Hi, we've got a big one. A rental firm that places container yard cranes with small ports and rail depots wants a rubber tyred gantry crane of its own, 100 a year. Drivers change every few weeks, boxes are badly packed and nobody babies the machine. It has to lift 40 t under the spreader, even with the load's centre a tenth of the box's length off the middle. It spans six rows with 400 mm gaps plus a lane for 2.6 m wide trucks, with 500 mm clear beside the truck, and works one over five high with 2,896 mm boxes and 400 mm to spare. Boxes are ISO 20 and 40 ft: lock centres 5,852 and 11,984 by 2,260 mm, ISO 1161 corners.

Speeds: hoist 20 m/min loaded, trolley 60, travel 110 empty, and 20 to 40 ft in 25 s. Trucks park crooked, so the box must turn 4° each way. The crane changes blocks by itself, driving sideways or turning on the spot. Yards allow 14 m along the runway, 20 t on any wheel and 150 t in all, empty. It moves between customers, so no piece over 28 m long. It carries its own supply, 480 V 60 Hz, 320 kW, refuelled from the ground, with switchgear to IP55.

Build cost has to stay under 1.1 million dollars. We have what any crane builder has: machine shop, paint hall, fabrication bays, assembly yard, and foundries, forges, moulders, gear makers and electrical houses to call on. Our own lathe swings 300 mm, and the saw and tube bender take 6 m.

---

**Over the stack and beside the truck**

Rows at 2,438 + 400 = 2,838 mm put the first and sixth centres 14,190 apart. The trolley has 18,060 between its buffers, and limit switches stop it 150 short of each. The 17,760 that remain leave 3,570 to the middle of the truck lane. With the wheel lines 23,470 apart, a truck's flank comes 10,180 from the middle. The innermost fittings at truck height, fuel hoses on the power side, lie at about 10,890, which leaves some 710 mm.

Five boxes stand 14,480 high. The locks rise from 100 to 17,850, so a carried box clears them by 17,850 − 2,896 − 14,480 = 474 mm. I put the girders' undersides at 20,900.

I take 35 t for trolley, headblock and spreader, so 75 t moves along the girders. With the load a tenth off centre, one rail carries about 43.5 t, or 215 kN a wheel. A lattice girder would be lighter, but each joint is fitted by hand. A box of laser-cut S355 plate goes together on its own diaphragms: 1,600 deep, flanges 15 thick, webs 8. It sees about 90 MPa and sags 24 mm under the wheels. At 1,200 deep the same plates would sag about 45 mm, and the trolley would climb out of that dip on every trip.

The legs are boxes too, plumb toward the stack and widening upward, since tyres hold little moment at the ground and the bending grows toward the girder. Tubes of 219 brace each side frame. They exceed 6 m, so each is two lengths butt welded. Legs bolt to sills and girders through 25 mm flanges, so the portal comes apart for the next customer, once the exhaust and the lowest and topmost stair flights, which are welded across those joints, are cut free. Before release they must get bolted joints too. The longest piece is the girder, at 25.4 m.

**Four tyres to a corner, and no steering motor**

With the trolley at one end, a load a tenth off centre and 47 t of portal on that side, a corner carries about 0.885 × 43.5 + 47/2 + 5 = 67 t. I design for 70. Two tyres would take 35 t each, so it must be four. Four in line need 4 × 1.37 = 5.5 m a corner, which leaves 3 m between the bogies of a 14 m crane, too short for a generating set under the sill. I use two posts 2,150 apart, each with twin tyres, under a rocker. The rocker shares the load between posts and tips 3° each way. Its 120 mm pin in 42CrMo4 bends over 90 mm from lug to bush: 343 kN × 90 mm gives about 185 MPa.

Changing blocks needs the wheels at 0° and 90°, and tangent to a circle for turning on the spot. Hydraulic cylinders would do it, with a pump, hoses and leaks at every corner. The cost target and the rental yard both speak against that. Instead one tyre of each inner pair is driven and its twin runs free. With the steering locks drawn, the driven tyre rolls round its own post: 17 kN m / 0.685 m × 0.54 m = 13.4 kN m. One track rod on splayed cranks turns the outer post, 25° for the inner post's 15.8°, and 90 for 90. Sprung taper bolts lock both posts.

For travel, the four drives give 4 × 17/0.685 = 99 kN. Rolling at 2.5% of up to 179 t plus a 1% slope takes about 61 kN. Empty at 130 m/min the 35 kW motors set the limit: 4 × 35/2.17 = 65 kN before losses, against 48.

The hubs' bodies stay under 300 mm for our lathe, and their flanges are cut from plate and welded on.

**Ropes that also turn the box**

Four 26 mm ropes in eight falls carry 62 kN each with a centred load, and 86 kN at the heavy end with a bad one. Breaking force is 0.356 × 26² × 1,960 = 472 kN, so the factor drops from 7.6 to 5.5. The heavy drum then needs 2 × 86 × 0.413 = 71 kN m, about 75 with losses, against 78 rated. Each drum has a 160 kW motor and an 81:1 reducer. At 1,480 rpm this lifts at 23.7 m/min.

The drums are 800 across, too big for our lathe. I roll the barrel and weld on bought grooved sleeves.

For crooked trucks a slewing ring under the headblock would add height, mass and a drive. I need ropes against sway anyway, so four 11 kW winches on the deck haul slanting ropes to the headblock. Two diagonal ones haul in, two pay out, and the load turns 5° in its own falls.

Hoist, trolley and auxiliaries together draw about 300 kW. A 400 kVA diesel set at a power factor of 0.8 gives the 320 kW. It hangs under one sill, with the electrical house above it.

**A spreader for badly packed boxes**

Each end runs out on two welded box beams, 280 × 520, on greased acetal pads. At 40 ft the lock stands 3,636 mm beyond the mouth pad. A bad load puts 12 t on a lock and 24 on an end. The two beams stand 571 and 869 mm either side of the middle, so the nearer one takes up to 24 × 869/1,440 = 14.5 t, and 142 kN × 3.636 m / 2.66 × 10⁶ mm³ gives 194 MPa. Cylinders could move the ends, but they bring oil aloft. One 4 kW gearmotor and an endless chain move both ends 3,066 mm in 22 s.

The twistlocks are drop-forged 42CrMo4, with the grain running from shank to head. The thread's stress area sees 118 kN / 1,604 mm² = 74 MPa. New drivers will try to turn locks too early, so each landing pin blocks its lock's crank until the container has pushed it up 12 mm. A small board also holds the motors off until all four corners have landed.

**Cables and building up**

Cables climb the legs in open channels and reach the trolley through an energy chain on the far girder. The chain keeps them off the trolley's path, where loops of festoon would hang in the wind. The spreader's cable drops into a basket on the headblock.

Plates are laser cut and sections sawn. Weldments are blasted and painted afterwards, and seats that must line up are finished in the welded part. We build each side frame from bogies, sill, legs and braces, then lift on the girders with their walkways. Generator, house and stairs follow, then the trolley, and last the spreader pinned under the headblock. Motors, reducers and brakes are bolted, so a depot can change them. Hinged doors open to the engine from the ground and to the switchgear from a walkway.

**Against the brief**

- 40 t, a tenth off centre: met on paper in ropes, beams and locks for a steady lift. Shock and weld fatigue in the 194 MPa beams must still be worked out, for a number of lifts the buyer has to name. The heavy drum has only about 4% in hand on estimated masses and losses, so it isn't shown until both are measured.
- Six rows and lane: met, about 710 mm beside the truck against 500. One over five: 474 mm as drawn. The girders' sag takes 24 of that and the tyres' squash some 50, which leaves nothing for rope stretch. The hoist's upper limit must go up, for which the drums have a free groove, and the 400 to spare is to be measured.
- Hoist 23.7, trolley 70 and travel 130 m/min, against 20, 60 and 110: met by the drives' ratings. Telescope 22 s against 25: met. Lock centres: met, 11,984 and 11,984 − 2 × 3,066 = 5,852 by 2,260 mm.
- Turning the box 4°: met at truck height for short turns only, about 38 kN a rope against a 51 kN peak. The winches are rated 3.8 kN m / 0.132 m = 29 kN, so their brakes must hold the angle. At the top of the lift the rope lies in a second layer, where the peak is only about 47 kN. There 4° with 40 t would need about 50 kN and 5° about 62, so 4° is missed there. The control must limit skew, and the winches must grow unless the buyer agrees to less at that height.
- Sideways and on the spot: the geometry is met. Whether 13.4 kN m overcomes the scrub of a bogie's four tyres on dry concrete is to be worked out, then tested. If not, the drives need more torque.
- Runway length: met, 12.7 m over the guards against 14, and about 13.4 m while they turn with the wheels.
- Wheel load: 17.5 t against 20 if the twins share evenly. They do so only through their tyres, and beyond 57 to 43 they need a pivoting axle, so it is to be tested, and the tyre maker must confirm the load.
- Mass: estimated at 131 to 139 t against 150, to be weighed. Longest piece: met, 25.4 m against 28.
- Supply 480 V, 320 kW: met. Refuelling: met, couplings 1.3 m up. IP55: specified for house and cabinets, but the house's plain cable grommets must give way to IP55 glands; the generator housing and brake resistor are ventilated.
- Cost and volume: not costed. The price against 1.1 million dollars and the shop hours for 100 a year must be worked out. Steering without motors, skew without a slewing ring and plain S355 plate serve it.

There is no storm anchor, and the leg joints still need a wind case for each yard. Before release both sills must get anchor pins against driving off and tie-downs against tipping, sized by that wind case, with sockets in each yard.

design.py (build123d, millimetres) builds the pieces and their assembly, and ends with product, the parts list, where each made piece names the folder of its shop programs. Its other words: bodies: what moves as one, the first standing still; joins: how the copies of a body hold; joints: a tree, each at 0 in the pose drawn; stops: copies that meet at the end of a range; loops: pins that close a linkage; couples: gears, screws, belts and cables; rolls: how it runs on the floor; springs: their two ends; cables: drawn only; order: each copy with the way it comes from, and how far; show: about six seconds of the product at work; along: threaded on before the wire is fixed; yearly: how many are made in a year; spec: the ratings, loads, sizes and flows of such a product; drives: what moves each axis; tools: tool points with their payload. Part 1 of 8:

FILE: design.py
"""Rubber tyred container gantry crane: 16 tyres, 40 t under the spreader, six rows wide, one over five high."""
import math

from build123d import *


def ring_of(d, count, start=0):
    """Points evenly spaced on a circle."""
    return [polar_point(d / 2, start + 360 * k / count) for k in range(count)]


def polar_point(r, angle):
    return r * math.cos(math.radians(angle)), r * math.sin(math.radians(angle))


def row_of(pitch, count):
    """Places evenly spaced about 0."""
    return [pitch * (k - (count - 1) / 2) for k in range(count)]


def grid_of(pitch_x, pitch_y, count_x=2, count_y=2):
    return [(x, y) for x in row_of(pitch_x, count_x) for y in row_of(pitch_y, count_y)]


def length_of(steps):
    return sum(length for _, length in steps)


# ---------------------------------------------------------------- sizes
SIDES = (-1, 1)
SPAN, WHEELBASE, GAUGE = 23470, 8800, 8260  # wheel lines, rocker pins, girder centres
TROLLEY_STROKE, LIFT, SKEW, ROCK = 18060, 17750, 5, 3
TROLLEY_X, SPREADER_Z, SPREADER_LOWEST = -1450, 10200, 100
PAYLOAD_KG = 40000
WELD_GAP, EDGE = 0.4, 1  # play of a round piece in the cut hole it is welded into; lead-in chamfer
HEXAGONS = {6: (10, 4, 5.2), 8: (13, 5.3, 6.8), 12: (18, 7.5, 10.8), 16: (24, 10, 14.8), 20: (30, 12.5, 18), 24: (36, 15, 21.5), 48: (75, 30, 38)}  # flats, head, nut
CLEAR = {3: 3.2, 6: 6.6, 8: 9, 12: 13.5, 16: 17.5, 20: 22, 24: 26, 48: 49}
KEEPER_L, KEEPER_W, KEEPER_T, KEEPER_BITE, KEEPER_PITCH = 140, 50, 12, 8, 90
PIN_END, PIN_PLAY, TAP_RUN_OUT, CLAMP_WASHER, CENTRE_TAP, BLOCK_W, BLOCK_T = 12, 0.25, 8, (90, 8), 26, 110, 40

# Wheels and posts
TYRE_D, TYRE_W, RIM_D, RIM_W, RIM_T = 1370, 375, 610, 254, 16  # 14.00-24 on a 10.00 rim
AXLE_Z, TWIN_X, POST_Y, POST_Z = TYRE_D / 2, 540, 1075, 1200
HUB_X, HUB_FACE, HUB_FLANGE_D, HUB_FLANGE_T = 420, 640, 390, 30
WHEEL_BOLTS, WHEEL_PILOT = ring_of(335, 10), 281  # the bolt circle and centre bore of ISO 4107
HUB_CAP_BOLTS, HUB_CAP_TAP, HUB_CAP_T, HUB_CAP_X = ring_of(248, 6), 24, 10, HUB_FACE + RIM_T
HUB_BEARING, HUB_BEARING_X, HUB_SEAL, HUB_NUT = (120, 215, 132), 450, (160, 190, 15), (115, 150, 22)  # bore, outside, width
HUB = [(250, 140), (296, HUB_FACE - HUB_FLANGE_T - HUB_X - 140), (WHEEL_PILOT - 0.2, HUB_FLANGE_T + RIM_T)]
HUB_BORE = [(HUB_SEAL[1], HUB_BEARING_X - HUB_X), (HUB_BEARING[1] - 0.06, HUB_CAP_X - HUB_BEARING_X)]
HUB_SPACER, HUB_SPACER_BORE = ([(d, HUB_CAP_X - HUB_BEARING_X - HUB_BEARING[2])] for d in (HUB_BEARING[1] - 0.3, 195))
STUB_AXLE = [(190, HUB_BEARING_X - 70), (HUB_SEAL[0], 70), (HUB_BEARING[0], HUB_BEARING[2] - 6), (HUB_NUT[0], 36)]
POST_W, POST_T, POST_FLANGE, POST_FLANGE_T, FLANGE_T = 300, 20, 420, 40, 25
POST_BOLTS = [p for p in grid_of(170, 170, 3, 3) if any(p)]
TRAVEL_MOTOR_Y, TRAVEL_CASE_TOP, TRAVEL_MOTOR_L, TRAVEL_BRAKE_L = -580, 980, 700, 150
GUARD_Y, GUARD_W, GUARD_H, GUARD_Z, GUARD_T, GUARD_ARM, GUARD_ARM_Z = 875, 1600, 1150, 725, 8, 140, 950
GUARD = [(-GUARD_W / 2, -110), (-GUARD_W / 2, 0), (GUARD_W / 2, 0), (GUARD_W / 2, -110)]  # folded: the middle of the sheet
GUARD_STOP, GUARD_SENSOR = (-65, 450), (0, 490)  # on the guard's outer flank, clear of the tyres' track, and on its back
SMALL_BOLTS, SMALL_FOOT = grid_of(110, 0, 2, 1), 6  # the foot of a small electric unit

# Rocker
ROCKER_Z, ROCKER_H, ROCKER_T, ROCKER_SIDE_T, ROCKER_LIP = 1950, 500, 25, 15, 22
ROCKER_W, ROCKER_TIP, ROCKER_L, ROCKER_WAIST = 770, 470, 2660, 600
ROCKER_PLAN = [(ROCKER_TIP / 2, -ROCKER_L / 2), (ROCKER_W / 2, -ROCKER_WAIST / 2), (ROCKER_W / 2, ROCKER_WAIST / 2), (ROCKER_TIP / 2, ROCKER_L / 2)]
ROCKER_SIDE = [(x - ROCKER_LIP, y - math.copysign(2 * ROCKER_LIP, y) * (abs(y) > ROCKER_WAIST)) for x, y in ROCKER_PLAN]
ROCKER_BOTTOM, ROCKER_TOP = ROCKER_Z - ROCKER_H / 2, ROCKER_Z + ROCKER_H / 2
ROCKER_PIN_D, BUSH_D, BUSH_L, BUSH_FLANGE, LUG_T, LUG_R = 120, 140, 120, 9.5, 40, 170
LUG_X = ROCKER_W / 2 + 10 + LUG_T / 2
ROCKER_BOSS, ROCKER_BOSS_BORE = [(200, ROCKER_W)], [(BUSH_D, BUSH_L + 5), (BUSH_D - 8, ROCKER_W - 2 * BUSH_L - 10), (BUSH_D, BUSH_L + 5)]
ROCKER_BUSH, ROCKER_BUSH_BORE = [(BUSH_D + 0.08, BUSH_L), (180, BUSH_FLANGE)], [(ROCKER_PIN_D, BUSH_L + BUSH_FLANGE)]
ROCKER_STOP_Y, ROCKER_STOP_T = 200, 20
ROCKER_STOP_Z = ROCKER_Z + ROCKER_H / 2 / math.cos(math.radians(ROCK)) + (ROCKER_STOP_Y + ROCKER_STOP_T / 2) * math.tan(math.radians(ROCK))


def kept_pin(d, grip):
    """The steps of a pin with a groove for a keeper plate, for bores of d."""
    return [(d - PIN_PLAY, grip + PIN_END), (d - 2 * KEEPER_BITE - 1, KEEPER_T + 0.5), (d - PIN_PLAY, PIN_END)]


ROCKER_PIN = kept_pin(ROCKER_PIN_D, 2 * LUG_X + LUG_T)

# Steering
POST_BEARING, POST_BEARING_Z, POST_SEAL, POST_NUT, SPINDLE_FILLET = (190, 260, 45), (1720, 2141), (220, 260, 18), (180, 230, 27), 2.5
HOUSING_Z, HOUSING_H = ROCKER_BOTTOM - 10, ROCKER_H + 20
POST_HOUSING, POST_SEAT = [(296, HOUSING_H)], POST_BEARING[1] - 0.06
POST_HOUSING_BORE = [(POST_SEAT, POST_BEARING_Z[0] + POST_BEARING[2] - HOUSING_Z), (244, POST_BEARING_Z[1] - POST_BEARING_Z[0] - 2 * POST_BEARING[2]),
                     (POST_SEAT, HOUSING_Z + HOUSING_H - POST_BEARING_Z[1] + POST_BEARING[2])]
POST_CAP = [(POST_SEAT + 0.09, 12), (284, 6)]
LINK_Z, LINK_T, PRESS_SEAT_L = 1630, 40, 50
SPINDLE_SHOULDER, ROD_Z = LINK_Z - LINK_T / 2, LINK_Z - LINK_T - 0.5
SPINDLE = [(230, SPINDLE_SHOULDER - POST_Z), (POST_SEAL[0], POST_BEARING_Z[0] - SPINDLE_SHOULDER), (POST_BEARING[0] + 0.05, PRESS_SEAT_L),
           (POST_BEARING[0] - 0.05, POST_BEARING_Z[1] - POST_BEARING_Z[0] - PRESS_SEAT_L - 9), (POST_NUT[0], 40)]
# Straight on, tangent to a circle round the crane's middle, and across: for the driven post (-1) and the idle post (1)
STEER_SETTINGS = {s: (0, round(math.degrees(math.atan((WHEELBASE + 2 * s * POST_Y) / SPAN)), 1), 90) for s in SIDES}
STEER_R, STEER_SPLAY, STEER_RANGE = 420, 23, (0, 90)  # the cranks' splay gives the idle post 25 degrees for the driven one's 15.8
CRANK_ANGLE = {s: 135 - s * STEER_SPLAY for s in SIDES}
ROD_ENDS = [Vector(*polar_point(STEER_R, CRANK_ANGLE[s])) + Vector(0, s * POST_Y, ROD_Z) for s in SIDES]
ROD_W, ROD_EYE, ROD_PIN_D = 60, 60, 50
ROD_PIN = [(70, 8), (ROD_PIN_D + 0.07, LINK_T), (ROD_PIN_D - 0.15, LINK_T + 1)]
ROD_BUSH, ROD_BUSH_BORE = [(ROD_EYE + 0.08, LINK_T)], [(ROD_PIN_D, LINK_T)]
STEER_DISC_R, NOTCH_R, NOTCH_W, NOTCH_ROOT, NOTCH_TAPER, HORN_R = 340, 305, 40, 30, 30, 400
LOCK_R, LOCK_L, LOCK_BOLT_L, LOCK_BOLT_H, LOCK_STROKE, LOCK_FOOT = 520, 220, 220, 36, 40, 20
LOCK_BOLTS, LOCK_BACK = [(LOCK_R + x, y) for x, y in grid_of(150, 170)], 820

# Sill beams, legs and braces
SILL_W, SILL_H, SILL_L, SILL_TOP, BOX_FLANGE_T, WALL_T = 1000, 700, 9400, 3150, 15, 10
SILL_BOTTOM, SILL_WEB_H = SILL_TOP - SILL_H, SILL_H - 2 * BOX_FLANGE_T
GIRDER_Z, GIRDER_H, GIRDER_W, GIRDER_LIP, WEB_T = 20900, 1600, 900, 20, 8
GIRDER_TOP, GIRDER_WEB_H = GIRDER_Z + GIRDER_H, GIRDER_H - 2 * BOX_FLANGE_T
LEG_D, LEG_HEAD_W, LEG_Z = 960, 1450, SILL_TOP + 2 * FLANGE_T
LEG_H = GIRDER_Z - 2 * FLANGE_T - LEG_Z
LEG_LEAN, LEG_FACE = (LEG_HEAD_W - SILL_W) / LEG_H, (GAUGE - LEG_D) / 2
LEG_HEAD_X = (LEG_HEAD_W - SILL_W) / 2
FOOT_BOLTS, HEAD_BOLTS = grid_of(SILL_W + 110, 260, 2, 4), grid_of(330, LEG_D + 84, 5, 2)
LIFTING_LUG_Z, LIFTING_LUG_H = (7300, 13700, 19900), 100
BRACE_X, BRACE_D, BRACE_WALL, STRUT_Z, DIAGONAL_STEP = 365, 219, 6, (6300, 14450), 550
GUSSET_T, GUSSET_REACH, GUSSET_R, TONGUE_L, BRACE_CAP_T = 20, 200, 90, 260, 15
BACKING_H = 850
NODE_Y, DIAGONAL_Z = LEG_FACE - GUSSET_REACH, (STRUT_Z[0] + DIAGONAL_STEP, STRUT_Z[1] - DIAGONAL_STEP)
DIAGONAL_L = math.hypot(2 * NODE_Y, DIAGONAL_Z[1] - DIAGONAL_Z[0])
DUCT_X, DUCT_W, DUCT_H, DUCT_T, DUCT_L, DUCT_Z = 330, 240, 70, 4, 5550, 12200
DUCT_FOOT_L, DUCT_FOOT_H, DUCT_FOOT_Z = 700, 100, 4030

# Girders
GIRDER_L = SPAN - SILL_W + 2 * LEG_HEAD_W
DIAPHRAGM_X, STIFFENER_Z, STIFFENER_W = row_of((SPAN - SILL_W + WALL_T) / 11, 12), (-150, 380), 100
RAIL_Y, RAIL_W, FREE_RAIL_W, RAIL_H, RAIL_L, RAIL_COUNT, RAIL_BEARER_H = 4000, 100, 80, 60, 4900, 5, 280
RAILS = {-1: "Guide rail", 1: "Free rail"}
RAIL_TOP = GIRDER_TOP + RAIL_H

# Walkways, stairs and railings
WALK_W, WALK_T, TREAD_T, WALK_LIP, WALK_Y, WALK_Z = 700, 6, 4, 100, 5050, 22400
PANEL = {"Short landing": 1400, "Long landing": 1750, "Gangway": 2400, "Stack panel": 2400, "Walkway": 3200}
DOUBLER_L, DOUBLER_W, DOUBLER_T = 240, 100, 8
BRACKET_L, BRACKET_H = WALK_Y + WALK_W / 2 - (GAUGE + GIRDER_W) / 2 - DOUBLER_T, 200
RAILING_W, RAILING_WALL, RAILING_R, RAILING_GAP = 35, 2.5, 130, 520
LOOP = {"Short rail loop": 480, "End rail loop": 780, "Middle rail loop": 1240, "Long rail loop": 2240}  # between the centres of the ends
BOW = {"Walkway rail bow": 3100, "Stair rail bow": 3700, "Long rail bow": 5400}  # two bows make one loop
RAILING_INSET, STAIR_RAIL_MIDDLE, STAIR_POST_FOOT, BOARDING_Y, ANEMOMETER_X = 70, 0.62, 90, 2350, 11550
WALK_PANELS = {-1: ["Walkway"] * 7 + ["Stack panel"], 1: ["Walkway"] * 6 + ["Gangway", "Short landing"]}
RAIL_OF, STACK_GUARD = {"Walkway": "Walkway rail bow", "Gangway": "Long rail loop", "Stack panel": "Long rail loop"}, 450
STANCHION_W, STANCHION_T, STANCHION_H, STANCHION_HEEL, STAIR_POST_H = 50, 10, 1130, 80, 760
RISER, GOING, TREAD_W, TREAD_LIP, STRINGER_T = 200, 150, 200, 40, 8
FLIGHT_RISERS, STEPS_RISERS, FIRST_RISERS, FIRST_GOING = 16, 5, 25, 210
TOP_LANDING_Z = WALK_Z - FLIGHT_RISERS * RISER
LANDING_Z = [TOP_LANDING_Z - (STEPS_RISERS + k * FLIGHT_RISERS) * RISER for k in (3, 2, 1, 0)]
FLIGHTS = {"First stringer": (FIRST_RISERS, FIRST_GOING, (LANDING_Z[0] - SILL_TOP) / FIRST_RISERS),
           "Flight stringer": (FLIGHT_RISERS, GOING, RISER), "Steps stringer": (STEPS_RISERS, GOING, RISER)}
TOWER_X, TOWER_Y, LANE_GAP, FIRST_FLIGHT_X = -13070, -200, 210, -11585  # the line between the two lanes; the foot of the flights
TOWER_W = 2 * WALK_W + LANE_GAP
BOARDING_X = TOWER_X + (TOWER_W + WALK_W) / 2 + STEPS_RISERS * GOING
BOARDING_GATE = (BOARDING_X - 260, BOARDING_Y - PANEL["Short landing"] / 2 + 30, TOP_LANDING_Z)
PANEL["Tower landing"] = TOWER_W
WALK_START = {-1: -12550, 1: TOWER_X - LANE_GAP / 2 + FLIGHT_RISERS * GOING}
BEARER_W, BEARER_H, BEARER_WALL, TOWER_ARM_L = 100, 200, 8, 1500
LADDER_W, RUNG_D, STILE_W, STILE_T, LADDER_Y, LADDER_STAY_L = 460, 25, 80, 10, -1850, 270
LADDERS = {"Ladder stile": (2900, 1700, 12, 260), "Cab ladder stile": (2300, 1100, 8, 287.5)}  # below and above the upper floor, rungs, pitch
CAGE_D, CAGE_X, CAGE_H, CAGE_BAR, CAGE_STRAPS = 740, 330, 1100, 40, row_of(50, 5)
GATE_L, GATE_BAR, GATE_POST, GATE_LOW, GATE_PIN = 520, 30, (-70, -20), 570, 16
LAMP_X, LAMP_PLATE_T, LAMP_BOLTS = [300 + x for x in row_of(5150, 5)], 12, [(x, 190) for x in row_of(160, 2)]


def tray(width, lip, t):
    """The middle line of a sheet folded into a channel, with its back on y = 0."""
    return [((t - width) / 2, -lip), ((t - width) / 2, -t / 2), ((width - t) / 2, -t / 2), ((width - t) / 2, -lip)]


WALK_SECTION = tray(WALK_W, WALK_LIP, WALK_T)

# Generator and electrical house, from the right wheel line
GEN_W, GEN_L, GEN_Z, GEN_T, GEN_WALL_T, GEN_ROOF_T, DOOR_FRAME_T, LINTEL_W = 1500, 4100, 500, 10, 4, 6, 8, 130
GEN_TOP = SILL_BOTTOM - BLOCK_T
GEN_H, GEN_HANGERS = GEN_TOP - GEN_Z - GEN_T - GEN_ROOF_T, grid_of(860, GEN_L - 2 * GEN_WALL_T - LINTEL_W)
GEN_DOORS, GEN_DOOR, DOOR_T, DOOR_LAP = row_of(900, 4), (880, 1600), 2, 50
ENGINE_DOOR, DOOR_JAMB, DOOR_SEAT, DOOR_LEAF_T, HINGE_OUT, HINGE_Z, HINGE_PIN = (820, 1600), 30, 10, 20, 15, 25, 12
GENSET_BOLTS, GENSET_FOOT, CRANK_Z, GEN_CABLE = grid_of(1000, 2800), 20, 620, (600, 1300)
AIR_SLOT, AIR_PITCH, AIR_OUT_Y = 40, 60, -1910  # cooling air enters by the far end, and leaves by the floor and the near outer corner
EARTH_AT, FUEL_GLAND, FUEL_D, FILLER_AT = (570, 1050), (-620, 1650), 24, (680, 1300)
EXHAUST_D, EXHAUST_WALL, STACK_WALL, EXHAUST_R, EXHAUST_Y, EXHAUST_Z, LAGGING_T = 168, 6, 3, 380, -WALK_Y, 2950, 25
EXHAUST_OUT = (-625, -460, GEN_Z + GEN_T + 1500)
EXHAUST_RUN = [EXHAUST_OUT, (*EXHAUST_OUT[:2], EXHAUST_Z), (EXHAUST_OUT[0], -3400, EXHAUST_Z)]
SILENCER_Z, SILENCER_L, EXHAUST_L, TRAP_L = 8950, 1700, 4600, 500
EXHAUST_X = DUCT_X + 60
EXHAUST_ELBOW = [EXHAUST_RUN[-1], (EXHAUST_OUT[0], EXHAUST_Y, EXHAUST_Z), (EXHAUST_X, EXHAUST_Y, EXHAUST_Z), (EXHAUST_X, EXHAUST_Y, SILENCER_Z - EXHAUST_L - TRAP_L)]
LAGGED_RUN = [(*EXHAUST_OUT[:2], GEN_TOP + 5), EXHAUST_RUN[1], *EXHAUST_ELBOW[1:]]
EXHAUST_STAY_X, EXHAUST_STAY_Z = DUCT_X - EXHAUST_X - (DUCT_W + DOUBLER_L) / 2 - 10, (5000, 8600, 12500, 17000, 20200)
TANK, TANK_Z, TANK_BOLTS = (860, 3100, 200), 5050, grid_of(700, 3180)
HOUSE_X, HOUSE_L, HOUSE_BEARER, HOUSE_EAVES, HOUSE_H, HOUSE_BEVEL, HOUSE_T, HOUSE_FLOOR_T = (-810, 240), 6600, 200, 2550, 2900, 300, 4, 8
HOUSE_Z, HOUSE_W, HOUSE_BEARER_Y = SILL_TOP + HOUSE_BEARER + HOUSE_FLOOR_T, HOUSE_X[1] - HOUSE_X[0], row_of(2900, 3)
HOUSE_SHELL = [(-HOUSE_W / 2, 0), (-HOUSE_W / 2, HOUSE_EAVES), (HOUSE_BEVEL - HOUSE_W / 2, HOUSE_H), (HOUSE_W / 2, HOUSE_H)]
ROOF_SEAM_Y, ROOF_SEAM_W, SILL_GUARD_W, SILL_GUARD_Y, HOUSE_SKIRT = -1800, 60, 280, -3470, 330
HOUSE_BOLTS, HOUSE_DOORS, HOUSE_DOOR = row_of(600, 2), row_of(880, 6), (600, 2300)
BOARD_X, BOARD_T, BOARD_H, DEVICE_SLOT = -400, 8, 2100, 10  # the switchgear's mounting plate
SWITCHGEAR = {  # width, height, depth, places on the mounting plate
    "Main breaker": (400, 700, 300, [(1300, 700)]), "Rectifier": (500, 1200, 450, [(600, 950)]),
    "Hoist inverter": (400, 1200, 450, [(2000, 950), (2550, 950)]), "Gantry inverter": (330, 900, 380, [(-600, 1100), (-1100, 1100)]),
    "Trolley inverter": (280, 700, 320, [(0, 1200)]), "Brake chopper": (500, 900, 400, [(-1750, 1100)]),
    "Transformer": (500, 500, 400, [(-2500, 600)]), "Power supply": (160, 140, 130, [(-2500, 1900)]),
    "Bus feeder": (200, 260, 200, [(-1750, 350), (200, 350)]), "Controller": (480, 150, 140, [(-1750, 1900)]), "Safety relay": (140, 120, 120, [(1300, 1900)])}
HOUSE_GLANDS = {"auxiliaries": -2500, "control": -2120, "left travel": -1750, "near travel": -1100, "far travel": -600, "trolley": -290, "winches": 200,
                "supply": 1300, "near hoist": 2000, "far hoist": 2550}
GLAND_X, GLAND_D, HOUSE_STOP, STOP_GLAND, HOUSE_FRONT_T = -250, 160, (1745, 1300), 130, 6
COOLER, COOLER_AT, COOLER_DUCTS, COOLER_DUCT_D = (1400, 450, 280), (2850, 1500), row_of(800, 2), 300
RESISTOR, RESISTOR_Z, RESISTOR_BOLTS, RESISTOR_GLAND = (800, 1600, 500), 5300, grid_of(700, 1680), (3200, 2650)
SERVICE_X, SERVICE_Z, SERVICE_LADDER_Y = HOUSE_X[1] + 35 + WALK_W / 2, 3410, 2120
SERVICE_BRACKETS = [-2700, -1500, -300, 300, *[SERVICE_LADDER_Y + y for y in row_of(LADDER_W, 2)]]
SERVICE_GATE = (SERVICE_X + WALK_W / 2 - 40, SERVICE_LADDER_Y - GATE_L / 2, SERVICE_Z)
SILL_CABINET, SILL_CABINET_AT = (1050, 260, 2600), (-SPAN / 2 - 400, -2950)

# Trolley, from the middle between the rail heads
TROLLEY_WHEEL_D, TROLLEY_WHEEL_X, CARRIAGE_L, CARRIAGE_W, CARRIAGE_Z, CARRIAGE_TOP, CARRIAGE_T = 500, 1850, 4600, 340, 80, 740, 12
CARRIAGE_END_T, BUFFER_L, BUFFER_Z, END_STOP_T, FORK_GAP, FLANGE_PLAY = 25, 250, 300, 25, 5, 10
END_STOP_X = (TROLLEY_STROKE + CARRIAGE_L) / 2 + CARRIAGE_END_T + BUFFER_L
# The leading switch meets a vane and slows the trolley; the trailing one stops it 150 short of the buffers
LIMIT_X, LIMIT_Z, VANE_Y, VANE = 1000, 160, RAIL_Y + CARRIAGE_W / 2 + 45, (2250, 170)
VANE_X = TROLLEY_STROKE / 2 - LIMIT_X - 150 + VANE[0] / 2
AXLE_BEARING, AXLE_BEARING_Y, WHEEL_SEAT, WHEEL_HUB = (100, 180, 46), 140, 110, 200
AXLE_HOUSING, AXLE_HOUSING_BORE = [(230, 61)], [(164, 15), (AXLE_BEARING[1], AXLE_BEARING[2])]
RETAINER_T, RETAINER_BOLTS, RETAINER_TAP = 6, ring_of(205, 4, 45), 18
IDLE_AXLE = [(AXLE_BEARING[0] + 0.04, 55), (WHEEL_SEAT + 0.08, AXLE_BEARING_Y + WHEEL_HUB / 2), (125, AXLE_BEARING_Y - WHEEL_HUB / 2), (AXLE_BEARING[0] + 0.04, 55)]
DRIVE_AXLE = [*IDLE_AXLE, (90, 245)]
AXLE_END, TROLLEY_DRIVE_Y, TORQUE_ARM = AXLE_BEARING_Y + IDLE_AXLE[0][1], 225, 570
AXLE_KEY, AXLE_KEY_Y, AXLE_KEY_DEPTH = (160, 25, 14), 340, 9  # DIN 6885
CROSS_X, CROSS_W, CROSS_H, CROSS_T, FRAME_Y = 1700, 400, 500, 12, 3600
CROSS_Y, CROSS_WEB_H, FRAME_TOP = RAIL_Y + CARRIAGE_W / 2, CROSS_H - 2 * CROSS_T, CARRIAGE_TOP + CROSS_H
DECK_T, DECK_X, DECK_BEAM_W, DECK_BEAM_H, ANCHOR_Y = 6, 2200, 200, 300, 2000
DECK_Z, DECK_BEAM_Y, DECK_BEAM_L = FRAME_TOP + DECK_T, (1250, ANCHOR_Y), 2 * CROSS_X - CROSS_W
END_GIRDER_W, END_GIRDER_H = 600, 400
ROPE_WELL = (ANCHOR_Y + DECK_BEAM_W / 2, FRAME_Y - END_GIRDER_W)
KNEE = [Vector(0, FRAME_Y, 1020), Vector(0, RAIL_Y - 80, CARRIAGE_TOP)]  # the edges of the plate that slopes from an end girder to its carriage
KNEE_OPENING, KNEE_OPENINGS = (520, 200), [(x, 35) for x in row_of(700, 3)]
OUTRIGGER_W, OUTRIGGER_Y, SIDE_WALK_Y = 150, 450, -440
OUTRIGGER_L, OUTRIGGER_H = DECK_X + WALK_W - CROSS_X - CROSS_W / 2, 400
CABINET, CABINET_Y, CABINET_FOOT = (3300, 480, 1400), FRAME_Y - DECK_BEAM_W / 2, 10

# Hoists, from the drum's axis
DRUM_Y, DRUM_D, BARREL_D, DRUM_L, DRUM_T, DRUM_FLANGE_D, DRUM_RING_X, DRUM_RING_T = 2500, 800, 780, 2700, 20, 900, 400, 25
MOTOR_Y, MOTOR_X, MOTOR_L, MOTOR_H, MOTOR_FOOT, MOTOR_BASE, MOTOR_SHAFT, HOIST_BRAKE_L = 1000, 500, 1000, 315, 35, 160, 80, 220  # IEC 315
MOTOR_BOLTS, SHIM_T, REDUCER_H = grid_of(457, 508), 5, MOTOR_H + MOTOR_BASE
DRUM_H = REDUCER_H + SHIM_T
DRUM_Z, DRUM_END = DECK_Z + DRUM_H, DRUM_L / 2 + FLANGE_T
DRUM_BOLTS, DRUM_FLANGE_T, DRUM_DISC_X, DRUM_PILOT, DRUM_HUB_L, OUTPUT_D, OUTPUT_KEY = ring_of(520, 12, 15), 35, -1110, 420, 150, 220, (50, 11)
DRUM_STUB_X, PEDESTAL_H, PLUMMER_BOLTS, PLUMMER_FOOT = DRUM_DISC_X + 30, 300, grid_of(0, 440, 1, 2), 45
PLUMMER_BEARING, SEAT_WALL = (120, 58), 12  # 22224: bore and width; the wall of pedestal and motor base
STUB_NECK, STUB_SPIGOT = 80, DRUM_STUB_X - DRUM_DISC_X + FLANGE_T / 2
DRUM_STUB = [(160, STUB_SPIGOT), (230, CROSS_X + DRUM_STUB_X - STUB_SPIGOT - STUB_NECK - PLUMMER_BEARING[1] / 2), (160, STUB_NECK), (PLUMMER_BEARING[0] + 0.05, PLUMMER_BEARING[1] + 10)]
REDUCER_W, REDUCER_FOOT, STAGE_RATIO, GEAR_Y = 360, 40, 4.33, (0, 460, 780, MOTOR_Y)  # three helical stages, 81:1
GEAR_LANES = [(-140, -10), (0, 80), (90, 140)]
REDUCER_BOLTS = [(x, y) for x in row_of(260, 2) for y in (-510, 1330)]
COUPLING_X, COUPLING_L = MOTOR_X + MOTOR_L / 2 + 60, 340
COWL_L, COWL_T, COWL_BOLTS = 470, 4, grid_of(340, 380)  # the coupling's guard
COWL_X = MOTOR_X + (MOTOR_L + COWL_L) / 2 + 10
COWL = [(215, COWL_T / 2), (160, COWL_T / 2), (160, DRUM_H + 160), (0, DRUM_H + 160)]
ROPE_D, ROPE_PITCH, GROOVE_DEPTH, PAID_OUT = 26, 29, 10, 7
ROPE_R, GROOVES = (DRUM_D + ROPE_D) / 2, [460 + k * ROPE_PITCH for k in range(22)]
CLAMP_X, CLAMP_ANGLES, CLAMP_H = GROOVES[-2], row_of(90, 3), 35
ANCHOR_T, ANCHOR_DROP, ANCHOR_W, ANCHOR_LEG, LOAD_PIN_D, SOCKET_L, SOCKET_GAP = 25, 120, 320, 250, 50, 330, 26
WINCH_ANGLE, WINCH_REACH, STAY_X, STAY_EYE_H = 30, 2400, 130, 90  # each drum stands square to its rope, this far from the eye
WINCH_H, WINCH_FOOT, WINCH_SHAFT, WINCH_D, WINCH_L, WINCH_FLANGE_D, WINCH_FLANGE_T = 220, 20, 70, 250, 200, 380, 12  # two layers hold 24 m
WINCH_ROPE_D, WINCH_TURNS, WINCH_SPIGOT, WINCH_CLAMP_T = 14, 14, 160, 23
WINCH_R = (WINCH_D + WINCH_ROPE_D) / 2
WINCH_CLAMP_BOLTS = [(WINCH_R - 20, y) for y in (50, 85)]
WINCH_BOLTS = [(x + 200, y) for x, y in grid_of(240, 400)]
WINCH_DRUM = [(WINCH_SPIGOT, WINCH_FLANGE_T), (WINCH_D, WINCH_L), (WINCH_SPIGOT, WINCH_FLANGE_T)]
WINCH_BORE, WINCH_KEY = [(WINCH_SHAFT, length_of(WINCH_DRUM))], (20, 4.9)
WINCH_SEAT = 10
WINCH_MIDDLE, WINCH_END = WINCH_SEAT + length_of(WINCH_DRUM) / 2, WINCH_SEAT + length_of(WINCH_DRUM)

# Cab, from the middle of its floor
CAB_X, CAB_L, CAB_W, CAB_H, CAB_BEVEL, CAB_T, CAB_FLOOR_T, CAB_SKIRT = -3130, 1850, 1600, 2400, 200, 4, 10, 480
CAB_Z = TOP_LANDING_Z - RAIL_TOP
CAB_ROOF = [(s * x, z) for s in SIDES for x, z in [(CAB_W / 2, CAB_H - CAB_SKIRT), (CAB_W / 2, CAB_H - CAB_BEVEL), (CAB_W / 2 - CAB_BEVEL, CAB_H)][::-s]]
GLASS_T, FLOOR_GLASS_T, GLASS_LAP, WINDOW_Z = 8, 24, 20, 1130
CAB_DOORWAY, CAB_DOOR, CAB_DOOR_Z, CAB_DOOR_TRAVEL = (580, 1800), (640, 1880), 970, 600  # toward the balcony
WINDOWS = {"End window": (1400, 1440), "Side window": (1000, 1440), "Quarter window": (580, 1440), "Floor window": (600, 1000)}
SIDE_WINDOW_X, QUARTER_WINDOW_X, FLOOR_WINDOW_X = 345, -555, 520
CAB_MOUNTS, MOUNT_H, CAB_BEAM, CAB_BEAM_WALL, CAB_STRUT_D, CAB_STRUT_RUN = grid_of(1600, 2 * OUTRIGGER_Y), 50, 120, 8, 88.9, 950
CAB_BEAM_W, CAB_BEAM_Z = 140, CAB_Z + CAB_H + CAB_T / 2 + MOUNT_H + CAB_BEAM / 2
CAB_STRUT_H, CAB_STRUT_X, CAB_POST_X = CARRIAGE_TOP - CAB_BEAM_Z - CAB_BEAM / 2, (-3750, -2500), -2660
SEAT_AT, CONSOLE_AT, SEAT_BOLTS = (-250, 0), [(-160, y) for y in row_of(900, 2)], grid_of(600, 0, 2, 1)
CAB_GLAND, BALCONY_X, BALCONY_Y = (500, 0), -2900, (CAB_W + WALK_W) / 2 + 30
HANGER_X, HANGER_W, HANGER_D, HANGER_WALL = (-3880, -2550), 120, 80, 5
HANGER_Y, HANGER_TOP, HANGER_FOOT = BALCONY_Y + (WALK_W + HANGER_D) / 2, FRAME_TOP - WALK_LIP - BEARER_H, CAB_Z - WALK_LIP - HANGER_D
HANGER_ARM_L, HANGER_TIE_L = -HANGER_X[0] - CROSS_X + (HANGER_W - CROSS_W) / 2, HANGER_Y - OUTRIGGER_Y - (HANGER_D + CAB_BEAM_W) / 2
REST_X, REST_Y, REST_Z, CAB_LADDER_X = -3200, HANGER_Y + (WALK_W + HANGER_D) / 2, (CAB_Z + FRAME_TOP) / 2, -3550
TROLLEY_GATES = {"balcony gate": (-1850, HANGER_Y - 80, CAB_Z), "ladder gate": (CAB_LADDER_X - (LADDER_W + STILE_T) / 2, HANGER_Y + 80, REST_Z),
                 "deck gate": (40 - DECK_X - WALK_W, REST_Y + GATE_L / 2, FRAME_TOP)}  # their hinges
REAR_WALK_Y = SIDE_WALK_Y + PANEL["Gangway"] / 2

# Spreader, from the container's roof. Twistlock centres and corner castings to ISO 668 and ISO 1161
LOCK_X, LOCK_Y, LOCK_Y_SHORT = 2260 / 2, 11984 / 2, 5852 / 2
BOX_L, BOX_W, BOX_H, CASTING, CASTING_SLOT, CASTING_WALL = 12192, 2438, 2896, (162, 178, 118), (124.5, 63.5), 28.5
DOOR_BARS = [(x, 60 - BOX_L / 2) for x in row_of(480, 4)]
TELESCOPE = LOCK_Y - LOCK_Y_SHORT
END_BEAM_D, END_BEAM_H, END_BEAM_T, END_BEAM_Z, END_CAP_T, END_COVER_T = 300, 280, 15, 300, 15, 3
END_BEAM_TOP, END_COVER_BOLTS = END_BEAM_Z + END_BEAM_H, grid_of(2000, 0, 2, 1)
END_RIB_NOTCH, END_RIB_CABLE, CABLE_HOLE = (15, 30), (-100, -95), 30
BEAM_W, BEAM_H, BEAM_L, BEAM_WALL, PAD_T, PAD_W, PAD_L = 280, 520, 5300, 10, 20, 266, 400
WEB_PITCH, FRAME_RIBS, FRAME_RIB_H = BEAM_W - 3 * WEB_T, row_of(160, 3), 100
BEAM_Z, BEAM_END, TIE_D, TIE_H = 610, LOCK_Y - END_BEAM_D / 2, 180, 250
BEAM_NOSE = [Vector(0, 240, END_BEAM_TOP - BEAM_Z), Vector(0, 60, BEAM_H / 2 - BOX_FLANGE_T)]  # foot and crest of the slope over the end beam
LANE_BAR, BEAM_GAP = (12, 100), 3
SLEEVE_X, SLEEVE_W, SLEEVE_H, MOUTH_T = 720, 2 * BEAM_W + 2 * BEAM_WALL + LANE_BAR[0] + 4 * BEAM_GAP, BEAM_H + 2 * PAD_T + 2 * BEAM_WALL + 1, 20
SLEEVE_Y, SLEEVE_TOP, MOUTH_TOP = BEAM_END - TELESCOPE - TIE_D - MOUTH_T, BEAM_Z + SLEEVE_H / 2, 1250
BEAM_X = [s * SLEEVE_X + (BEAM_W + LANE_BAR[0]) / 2 + BEAM_GAP for s in SIDES]
PAD_BOLTS, MOUTH_PAD_Y, TAIL_PAD_Y = row_of(160, 2), SLEEVE_Y - PAD_L / 2 - 20, BEAM_END - BEAM_L + PAD_L / 2
STOP_SCREW_Y, SADDLE_Y, SADDLE_T = TAIL_PAD_Y + PAD_L / 2 + 8, (250, 1250), 30
DRIVE_ROD, DRIVE_ROD_X, DRIVE_ROD_END = 60, 230, 1500
CHAIN_Z = BEAM_Z + (BEAM_H - TIE_H) / 2 - 20
CHAIN_PITCH, CHAIN_ROLLER, CHAIN_INNER, CHAIN_PLATE, SPROCKET_TEETH, CHAIN_RUN = 38.1, 25.4, 25.4, (33, 6), 19, 110  # 24B-1
SPROCKET_R, SPROCKET_Y, SPROCKET_T, SPROCKET_BORE, SPROCKET_KEY = CHAIN_PITCH / 2 / math.sin(math.pi / SPROCKET_TEETH), CHAIN_RUN * CHAIN_PITCH / 2, 20, 70, (20, 4.9)
SPROCKET_TIP, CHAIN_PER_DEGREE = SPROCKET_R + 12, CHAIN_PITCH * SPROCKET_TEETH / 360
BRIDGE_Z, BRIDGE_T, BRIDGE_W, DOG_Y = CHAIN_Z - 70, 20, 500, DRIVE_ROD_END + 120
DOG_T, DOG_L, DOG_PINS, DOG_BOLT_X, CHAIN_PIN = 25, 5 * CHAIN_PITCH, row_of(CHAIN_PITCH, 4), 42, 14.6
SPROCKET_HUB, HUB_SEAT, TAKE_UP, TELESCOPE_BOLTS = [(110, 110)], BRIDGE_T + 5, 30, grid_of(220, 220)  # the hubs' shoulder, over the bridges' underside
DRIVE_HUB_BORE, IDLER_HUB_BORE, IDLER_BUSH = ([(d, length_of(SPROCKET_HUB))] for d in (SPROCKET_BORE, 82, 82.09))
HUB_END = HUB_SEAT + length_of(SPROCKET_HUB)
IDLER_PIN = [(90, HUB_SEAT - 0.2), (SPROCKET_BORE - 0.2, HUB_END - HUB_SEAT + 0.4)]
GEARMOTOR_BOLTS, GEARMOTOR_FOOT = grid_of(0, 230, 1, 2), 15
CORNER, CORNER_X, FOOT_Z, FOOT_T = (200, 250), BOX_W / 2 - END_CAP_T - 100, 12, 25
SHANK_D, LOCK_HEAD, LOAD_CELL, CRANK_R, CRANK_T, CRANK_FLATS, CRANK_SEAT = 50, (104, 56, 60), (50.4, 100, 40), 70, 15, 24, 40
CRANK_TAP, CRANK_WASHER = 26, (13, 37, 3)
LOCK_NUT_Z = END_BEAM_Z + END_BEAM_T + LOAD_CELL[2]
CRANK_LEVEL, LOCK_TIP = LOCK_NUT_Z + 45, -CASTING_WALL - LOCK_HEAD[2]
TWISTLOCK = [(LOCK_HEAD[0], LOCK_HEAD[2]), (SHANK_D - 0.1, LOCK_NUT_Z - 10 + CASTING_WALL), (48, CRANK_LEVEL - LOCK_NUT_Z + 10), (CRANK_SEAT, CRANK_T - 0.5)]
LOCK_NOSE, COLLAR_H, SHANK_HOLE, FLOAT_BUSH_D, FLOAT = 30, 25, SHANK_D + 0.4, 95, 4
FORGING_STOCK, FORGING_DRAFT, FORGING_R, LOCK_ROOT_R, LOCK_SHOULDER = 2.5, (10, 5), 6, 3, LOCK_HEAD[2] + 8  # draft round the head and at the shank's end
LOCK_SLEEVE, LOCK_SLEEVE_BORE = [(70.1, FOOT_T)], [(SHANK_HOLE, FOOT_T)]
CRANK_PIN = [(16.04, CRANK_T), (19.9, CRANK_T + 1), (28, 5)]
LANDING_R, LANDING_D, LANDING_COLLAR, BLOCKER_D, BLOCKER_Z, CRANK_DISC_D, PIN_GUIDE_T = 72, 20, 10, 44, CRANK_LEVEL + 5, 120, 12
LANDING_X, LANDING_Y = (a + b for a, b in zip((LOCK_X, 0), polar_point(LANDING_R, 225)))
LANDING_PIN = [(LANDING_D - 0.1, FOOT_Z + FOOT_T), (40, LANDING_COLLAR), (26, END_BEAM_Z - 2 * FOOT_Z - FOOT_T - LANDING_COLLAR), (LANDING_D - 0.1, BLOCKER_Z + FOOT_Z - END_BEAM_Z)]
SPRING_Z, SPRING_D, SPRING_WIRE = FOOT_Z + FOOT_T + LANDING_COLLAR, 38, 4
SPRING_L, SPRING_FREE, SPRING_COILS = END_BEAM_Z - SPRING_Z, 285, 20
SWITCH_Z, SWITCH_LEAD, END_GLAND_X = BLOCKER_Z + 26, 50, 250
GUIDE_T = 20

# Headblock
HEAD_PIN_Y, HEAD_PIN_Z, HEAD_PIN_D, HEAD_LUG_T, FORK_T, FORK_R = 1900, 1100, 60, 30, 25, 85
FORK_PITCH = HEAD_LUG_T + FORK_T + 3
HEAD_PIN = kept_pin(HEAD_PIN_D, FORK_PITCH + FORK_T)
HEAD_Z, HEAD_BEAM_X, HEAD_BEAM_W, HEAD_BEAM_H, HEAD_END_W, HEAD_END_L, HEAD_WALL = 1300, 525, 250, 250, 300, 1900, 12
HEAD_CROSS_W, HEAD_EDGE, HEAD_GUSSET_L, SHEAVE_X = 150, HEAD_BEAM_X + HEAD_BEAM_W / 2, 360, 700
HEAD_TOP, SHEAVE_Y, SHEAVE_W, SHEAVE_PIN_D, CHEEK_T = HEAD_Z + HEAD_BEAM_H, 2450, 110, 80, 15
SHEAVE_D, SHEAVE_H, SHEAVE_ANGLE, CHEEK_R = 850, 500, 45, 505  # turned so that both falls stay within 3 degrees of the groove
ROPE_GUARDS = [polar_point(SHEAVE_D / 2 + 44, angle) for angle in (200, 270, 340)]
ANCHOR_X = SHEAVE_X + polar_point(SHEAVE_D / 2, SHEAVE_ANGLE)[0]
ROPE_PER_DEGREE = math.radians(ROPE_R) / 2  # two falls to each rope
HOIST_RANGE = (SPREADER_Z - SPREADER_LOWEST - LIFT, SPREADER_Z - SPREADER_LOWEST)
SHEAVE_PIN = kept_pin(SHEAVE_PIN_D, SHEAVE_W + 2 * CHEEK_T)
BASKET_D, BASKET_H, BASKET_T, BASKET_Z, HOOD_H, HOOD_MOUTH = 1120, 400, 3, HEAD_TOP + DECK_T, 480, 400
HOOD = [(260, 0), ((BASKET_D + BASKET_T + WELD_GAP) / 2, HOOD_H - 50), ((BASKET_D + BASKET_T + WELD_GAP) / 2, HOOD_H)]
HOOD_Z, HEAD_FLOOR = BASKET_Z + BASKET_H + HOOD_H - 40, (BASKET_D + 30, 2 * SHEAVE_Y - HEAD_END_W)
HEAD_RAIL_X, HEAD_RAIL_L, HEAD_RAIL_H = 605, 3300, 350
HEAD_RAIL = [(s * HEAD_RAIL_L / 2, z, 0) for s in SIDES for z in (0, HEAD_RAIL_H)[::-s]]
SPREADER_CABLE_D, COIL_D, COIL_TURNS, TAIL_Z, TAIL_HOLE = 36, 800, 4, 250, 130
CABLE_DROP = [(0, 0, HOOD_Z + 400), (0, 0, BASKET_Z + SPREADER_CABLE_D / 2), (-200, 0, BASKET_Z + SPREADER_CABLE_D / 2)]
JUNCTION, JUNCTION_Y, JUNCTION_Z, JUNCTION_T = (460, 420, 200), 660, BASKET_Z + 650, 10
PCB, PCB_AT, PCB_HOLES, PCB_STAND = (120, 80, 1.6), (150, 60), grid_of(110, 70), 10
REMOTE_IO, REMOTE_IO_AT, JUNCTION_GLAND = (140, 120, 120), (-10, 60), 90
HEAD_GLAND = (20, JUNCTION_Y + JUNCTION_GLAND)

# Cables
HEAVY, POWER, CONTROL, LIGHT, SIGNAL, LANE = 46, 32, 24, 16, 6, 39  # diameters, and the pitch in a duct
LANES = row_of(LANE, 6)
TRAY_Z, OUTLET_Y, WELL_Y, DROP_Y, INLET_X = 915, 3330, ROPE_WELL[1] - 80, -1650, 800
CHAIN_Y, TROUGH_W, TROUGH_H, TROUGH_T, TROUGH_X, TROUGH_L, GLIDE_L = 4400, 320, 170, 2, -700, 2550, 2300
TROUGHS = [TROUGH_X + x for x in row_of(TROUGH_L, 8)]
CARRIER_W, CARRIER_H, CARRIER_INSIDE, CARRIER_R, CARRIER_END_L, CHAIN_BEND_X = TROUGH_W - 2 * TROUGH_T - 1, 80, (240, 56), 250, 150, -6900
CARRIER_Z, CARRIER_BOLTS = GIRDER_TOP + TROUGH_T + CARRIER_H / 2, [(30, y) for y in row_of(278, 2)]
CARRIER_BEND = [(1350, 0, 0), (0, 0, 0), (0, 650, 0), (1250, CARRIER_H + 1, 0), (1350, CARRIER_H + 1, 0)]
TROUGH, GLIDE = tray(TROUGH_W, TROUGH_H, TROUGH_T), tray(CARRIER_W - 10, CARRIER_H, TROUGH_T)
TOW_X, TOW_Z, TOW_T = 200, 120, 12
GROMMETS = {"Large": (GLAND_D, 12), "Middle": (80, FLANGE_T), "Small": (40, 16)}  # hole, length
DECK_GLANDS, DECK_STOP, OUTLET_H = [(725, -1000), (1400, 0)], (DECK_X - 150, 1500), 220


# ---------------------------------------------------------------- materials, finishes and bought units
S355, S235, DC01, ALLOY, BRONZE, ACETAL = "structural steel S355", "mild steel S235", "steel DC01", "alloy steel 42CrMo4", "phosphor bronze", "acetal (POM)"
GREY, DARK, BLACK, RED, YELLOW, LIME = "#5a5f62 paint", "#45494b paint", "black paint", "#e62a22 paint", "#d6a91e paint", "#b9b52c paint"
WHITE, FLOOR, PALE, CREAM, GLASS, BRIGHT, ZINC, RUBBER = "#e9edec paint", "#c5d0cf paint", "light grey paint", "#f4f1d8 paint", "#2c3440 glass", "steel", "zinc steel", "black rubber"
TRAVEL_DRIVE = "wheel drive: bevel-helical reducer 80:1 with brake motor 480 V 35 kW and encoder"
WHEEL = "port wheel, tyre 14.00-24 on rim 10.00-24, ten holes on 335, bore 281"
TROLLEY_DRIVE = "hollow-shaft gearmotor: reducer 33:1 with brake motor 480 V 18 kW and encoder"
HOIST_MOTOR = "hoist motor IEC 315, 480 V 160 kW 1480 rpm, with 2000 N m brake and encoder"
HOIST_REDUCER = "three-stage helical reducer 81:1, 90 kN m, 180 kN m at peak"
PLUMMER = "plummer block with spherical roller bearing 22224 and cam limit switch"
WINCH_DRIVE = "planetary gearmotor: reducer 56:1 with brake motor 480 V 11 kW and encoder"
TELESCOPE_DRIVE = "bevel gearmotor: reducer 125:1 with brake motor 380 V 4 kW and encoder"
LOCK_DRIVE = "worm gearmotor: reducer 90:1 with motor 380 V 0.55 kW and position switches"
GENSET = "diesel generating set 400 kVA, 480 V 60 Hz, with radiator and starter batteries"
SLIDING_DOOR = "glazed sliding cab door 640 x 1880 in a weld-on frame, with seals and a latch for both ends"
GATE = "self-closing safety gate 520 on a weld-on post, with spring hinge, latch and safety switch 24 V"
ENGINE_DOOR_SET = "hinged acoustic door 820 x 1600 in a weld-on frame, with seal, lever latch and stay"
HOUSE_DOOR_SET = "hinged steel door 600 x 2300 in a weld-on frame, with seal, three-point latch and stay, IP55"
ENERGY_CHAIN = "gliding energy chain, inside 240 x 56, radius 250, 13 m, with end brackets and strain relief"
CONTAINER = "40 ft high-cube container, ISO 668 1AAA"
ROLLER_CHAIN = "roller chain 24B-1, simplex, 239 pitches, with straight attachments both sides at two places"
STEERING_LOCK = "electric lock actuator 24 V 150 W, 8 kN, stroke 40, sprung taper bolt for 160 kN across, with notch sensor and position switches"
COARSE = {3: 0.5, 6: 1, 8: 1.25, 12: 1.75, 16: 2, 20: 2.5, 24: 3, 48: 5}


# ---------------------------------------------------------------- features
def holes(d, places):
    """Round holes in the sketch."""
    with Locations(*places):
        Circle(d / 2, mode=Mode.SUBTRACT)


def windows(w, h, r, places=((0, 0),)):
    """Openings with round corners in the sketch."""
    with Locations(*places):
        RectangleRounded(w, h, r, mode=Mode.SUBTRACT)


def patch(x0, x1, y0, y1, mode=Mode.ADD):
    """A rectangle in the sketch, by its edges."""
    with Locations(((x0 + x1) / 2, (y0 + y1) / 2)):
        Rectangle(abs(x1 - x0), abs(y1 - y0), mode=mode)


def outline(*corners, mode=Mode.ADD):
    """A polygon in the sketch."""
    area = sum(a[0] * b[1] - a[1] * b[0] for a, b in zip(corners, corners[1:] + corners[:1]))
    Polygon(*(corners if area > 0 else corners[::-1]), align=None, mode=mode)


def slots(w, h, places):
    """Air slots in the sketch."""
    with Locations(*places):
        Rectangle(w, h, mode=Mode.SUBTRACT)


def lug(r, height, left, right):
    """A lug round the origin, whose flanks run tangent from its nose to a foot that lies height below."""
    tangent = lambda x, way: polar_point(r, math.degrees(math.atan2(-height, x) + way * math.acos(r / math.hypot(x, height))))
    a, b = tangent(right, 1), tangent(left, -1)
    add(Face(Wire([*Wire.make_polygon([b, (left, -height), (right, -height), a], close=False).edges(), Edge.make_three_point_arc(a, (0, r), b)])))


def keeper_holes(d):
    """Where the keeper's bolts stand, below a pin of d."""
    return [(x, KEEPER_BITE - (d + KEEPER_W) / 2) for x in row_of(KEEPER_PITCH, 2)]


def bend_radius(t):
    return 1.5 * t if t < 12 else 3 * t


def folded(line, t):
    """The section of a sheet of t that is folded along this middle line."""
    points = [Vector(*p) for p in line]
    ways = [(b - a).normalized() for a, b in zip(points, points[1:])]
    normals = [Vector(-w.Y, w.X) for w in ways]
    mitres = [normals[0], *((a + b) / (1 + a.dot(b)) for a, b in zip(normals, normals[1:])), normals[-1]]
    left, right = ([p + m * (s * t / 2) for p, m in zip(points, mitres)] for s in (1, -1))
    outline(*[(p.X, p.Y) for p in right + left[::-1]])
    for k in range(1, len(points) - 1):
        inner, outer = (left[k], right[k]) if ways[k - 1].cross(ways[k]).Z > 0 else (right[k], left[k])
        fillet(vertices().sort_by_distance(inner)[0], bend_radius(t))
        fillet(vertices().sort_by_distance(outer)[0], bend_radius(t) + t)


def hollow_section(w, h, wall):
    """A rectangular hollow section, EN 10219."""
    RectangleRounded(w, h, 2 * wall)
    RectangleRounded(w - 2 * wall, h - 2 * wall, wall, mode=Mode.SUBTRACT)


def annulus(d, bore):
    Circle(d / 2)
    Circle(bore / 2, mode=Mode.SUBTRACT)


def square_tube(w, wall):
    Rectangle(w, w)
    Rectangle(w - 2 * wall, w - 2 * wall, mode=Mode.SUBTRACT)


def channel(w, h, wall):
    """A channel with its back on y = 0."""
    patch(-w / 2, w / 2, 0, h)
    patch(wall - w / 2, w / 2 - wall, wall, h, Mode.SUBTRACT)

def contour(steps, way=1, nose=EDGE):
    """Radius and z along turned steps, with a lead-in at both ends; way is -1 in a bore."""
    points, z = [], 0
    for d, length in steps:
        points += [(d / 2, z), (d / 2, z + length)]
        z += length
    first, last = points[0][0], points[-1][0]
    return [(first - way * nose, 0), (first, nose), *points[1:-1], (last, z - EDGE), (last - way * EDGE, z)]


def turned(steps, bore=None, nose=EDGE):
    """Half the section of a turned piece, from z = 0 up."""
    outline(*contour(steps, 1, nose), *(contour(bore, -1)[::-1] if bore else [(0, length_of(steps)), (0, 0)]))


def block(x0, x1, y0, y1, z0, z1, mode=Mode.ADD):
    """A box, by its faces."""
    with Locations(((x0 + x1) / 2, (y0 + y1) / 2, (z0 + z1) / 2)):
        Box(abs(x1 - x0), abs(y1 - y0), abs(z1 - z0), mode=mode)


def barrel(d, start, end, places=((0, 0),), along="Z", mode=Mode.ADD):
    """Cylinders along an axis; places are in the two other coordinates."""
    middle = (start + end) / 2
    with Locations(*[{"X": (middle, a, b), "Y": (a, middle, b), "Z": (a, b, middle)}[along] for a, b in places]):
        Cylinder(d / 2, abs(end - start), rotation={"X": (0, 90, 0), "Y": (90, 0, 0), "Z": (0, 0, 0)}[along], mode=mode)


def bore(d, start, end, places=((0, 0),), along="Z"):
    barrel(d, start, end, places, along, Mode.SUBTRACT)


def blind_threads(d, drill, face, depth, places):
    """Tapped holes down from a face, each over its drilled run-out and point."""
    bore(d, face - depth, face, places)
    bore(drill, face - depth - TAP_RUN_OUT, face, places)
    with Locations(*[(x, y, face - depth - TAP_RUN_OUT - 0.15 * drill) for x, y in places]):
        Cone(0, drill / 2, 0.3 * drill, mode=Mode.SUBTRACT)


def grommet(d, length):
    """Half the section of a flanged rubber sleeve, whose flange lies on z = 0."""
    outline((d / 2 - 3, -length), (d / 2, -length), (d / 2, 0), (d / 2 + 8, 0), (d / 2 + 8, 4), (d / 2 - 3, 4))


def finned(d, count=24):
    """The section of a motor's ribbed frame."""
    Circle(0.45 * d)
    with PolarLocations(0.46 * d, count):
        Rectangle(0.08 * d, 0.025 * d)


def small_foot(depth):
    """The foot of a small electric unit, for two M6 bolts."""
    block(-70, 70, -depth / 2, depth / 2, 0, SMALL_FOOT)
    bore(CLEAR[6], 0, SMALL_FOOT, SMALL_BOLTS)


def device_bolts(h):
    return grid_of(0, h + 40, 1, 2)


def device(w, h, d):
    """A unit of switchgear on its back plate, with a raised front and two fixing slots."""
    block(-w / 2, w / 2, -h / 2 - 40, h / 2 + 40, 0, SMALL_FOOT)
    block(-w / 2, w / 2, -h / 2, h / 2, SMALL_FOOT, d - 10)
    block(-w / 3, w / 3, 0, h / 3, d - 10, d)
    for x, y in device_bolts(h):
        block(x - CLEAR[8] / 2, x + CLEAR[8] / 2, y - DEVICE_SLOT / 2, y + DEVICE_SLOT / 2, 0, SMALL_FOOT, Mode.SUBTRACT)
        bore(CLEAR[8], 0, SMALL_FOOT, [(x, y + v) for v in row_of(DEVICE_SLOT, 2)])


def cabinet_bolts(w):
    return grid_of(w + 70, 0, 2, 1)


def cabinet(w, d, h, doors):
    """A switch cabinet on its plinth, with a rain roof and doors toward +y."""
    block(-w / 2 - 70, w / 2 + 70, -d / 2, d / 2, 0, CABINET_FOOT)
    block(-w / 2, w / 2, -d / 2, d / 2, CABINET_FOOT, h - 30)
    block(-w / 2 - 20, w / 2 + 20, -d / 2 - 10, d / 2 + 30, h - 30, h)
    with Locations(*[(x, d / 2, h / 2) for x in row_of(w / doors, doors)]):
        Box(w / doors - 30, 30, h - 200)
    bore(CLEAR[16], 0, CABINET_FOOT, cabinet_bolts(w))


def race(size, rows):
    """Radius and z along the line where a roller bearing's rings meet."""
    d, outside, w = size
    low, high = (0.62 * d + 0.38 * outside) / 2, (0.35 * d + 0.65 * outside) / 2
    return [(high, 0), (low, w)] if rows == 1 else [(low + 4, 0), (high, w / 2), (low + 4, w)]


def inner_ring(size, rows, nose=EDGE):
    outline(*race(size, rows), *contour([(size[0], size[2])], -1, nose)[::-1])


def outer_ring(size, rows):
    outline(*[(r + 0.05, z) for r, z in race(size, rows)], *contour([size[1:]])[::-1])


def lip_seal(d, outside, w):
    outline((d / 2 + 3, 0), (outside / 2, 0), (outside / 2, w), (outside / 2 - 3, w), (outside / 2 - 3, 3), (d / 2 + 6, 3), (d / 2 + 4, w - 3), (d / 2, w - 3), (d / 2, w - 5))


def slotted_nut(d, outside):
    annulus(outside, d)
    with PolarLocations(outside / 2, 4):
        Rectangle(12, 14, mode=Mode.SUBTRACT)


def lock_wedge(end, play=0, relief=0):
    """The corners of the lock bolt, or of its deeper notch: a taper that finds the notch from 5 off either way."""
    half = [(x, NOTCH_ROOT / 2 + (NOTCH_W - NOTCH_ROOT) / 2 * min(1, (x - NOTCH_R) / NOTCH_TAPER) - play) for x in (NOTCH_R - relief, NOTCH_R + NOTCH_TAPER, end)]
    return [*half, *[(x, -y) for x, y in half[::-1]]]


def steering_plate(s):
    """A hub with a crank, and a sector with a notch for each wheel setting."""
    notches = [-90 * s - a for a in STEER_SETTINGS[s]]
    Circle(STEER_DISC_R)
    outline((0, 0), *[polar_point(2 * STEER_DISC_R, a) for a in (notches[0] + 14, notches[0] - 45, notches[-1] - 14)], mode=Mode.INTERSECT)
    Circle(170)
    with Locations(Rot(0, 0, CRANK_ANGLE[s] - 90) * Pos(0, STEER_R)):
        lug(55, STEER_R, -120, 120)
    for angle in notches:
        with Locations(Rot(0, 0, angle)):
            outline(*lock_wedge(HORN_R, relief=5), mode=Mode.SUBTRACT)
    holes(SPINDLE[1][0] + WELD_GAP, [(0, 0)])
    holes(ROD_PIN_D, [polar_point(STEER_R, CRANK_ANGLE[s])])


def hexagon(flats, z0, z1):
    add(Solid.extrude(Face(Wire.make_polygon([(*p, z0) for p in ring_of(flats / math.cos(math.pi / 6), 6)])), (0, 0, z1 - z0)))


def stringer(risers, going, riser, foot=WALK_LIP):
    """The side of a flight, from the edge of one floor to that of the next."""
    run, rise = risers * going, risers * riser
    outline((0, -foot), ((240 - foot) * going / riser, -foot), (run, rise - 240), (run, rise + 140), (0, 140))


def stanchion(height):
    """A flat post with a seat for the hand rail and a notch for the knee rail."""
    half = RAILING_W / 2
    patch(0, STANCHION_W, 0, height + half)
    for z in (height, height - RAILING_GAP):
        patch(0, half, z - half, z + half + WELD_GAP, Mode.SUBTRACT)


def rungs_of(name):
    """The heights of a ladder's rungs; the top one is level with the floor."""
    _, _, count, pitch = LADDERS[name]
    return [-RUNG_D / 2 - k * pitch for k in range(count)]


def stile(name):
    below, above, _, _ = LADDERS[name]
    patch(-STILE_W / 2, STILE_W / 2, -below, above)
    holes(RUNG_D + WELD_GAP, [(0, z) for z in rungs_of(name)])


def loop_path(length):
    """Hand rail and knee rail as one closed loop, with the seam below."""
    return [(0.5, -RAILING_GAP, 0), (length / 2, -RAILING_GAP, 0), (length / 2, 0, 0), (-length / 2, 0, 0), (-length / 2, -RAILING_GAP, 0), (-0.5, -RAILING_GAP, 0)]


def bow_path(length):
    return [(0, -RAILING_GAP, 0), (length / 2, -RAILING_GAP, 0), (length / 2, 0, 0), (0, 0, 0)]


def sheave(pitch_d):
    """Half the section of a rope sheave, about its middle plane."""
    r = pitch_d / 2
    half = [(70.05, SHEAVE_W / 2 - 5), (105, SHEAVE_W / 2 - 5), (115, 10), (r - 50, 10), (r - 25, 32), (r + 25, 38), (r + 25, 28), (r - 8, 13), (r - ROPE_D / 2 - 1, 5)]
    outline((76.05, 0), *half, *[(x, -z) for x, z in half[::-1]])


def rope_sections(d, r, places, mode=Mode.ADD):
    """The turns of a rope at a radius, or their grooves."""
    # Drawn as eight-sided rings, not as a helix
    with Locations(*[(r, z) for z in places]):
        RegularPolygon(d / 2, 8, major_radius=False, rotation=22.5, mode=mode)


def winch_place(u):
    """The middle of a winch's drum, in plan, with x along its axis."""
    return Pos(STAY_X, u * SHEAVE_Y) * Rot(0, 0, u * WINCH_ANGLE) * Pos(0, -u * WINCH_REACH)
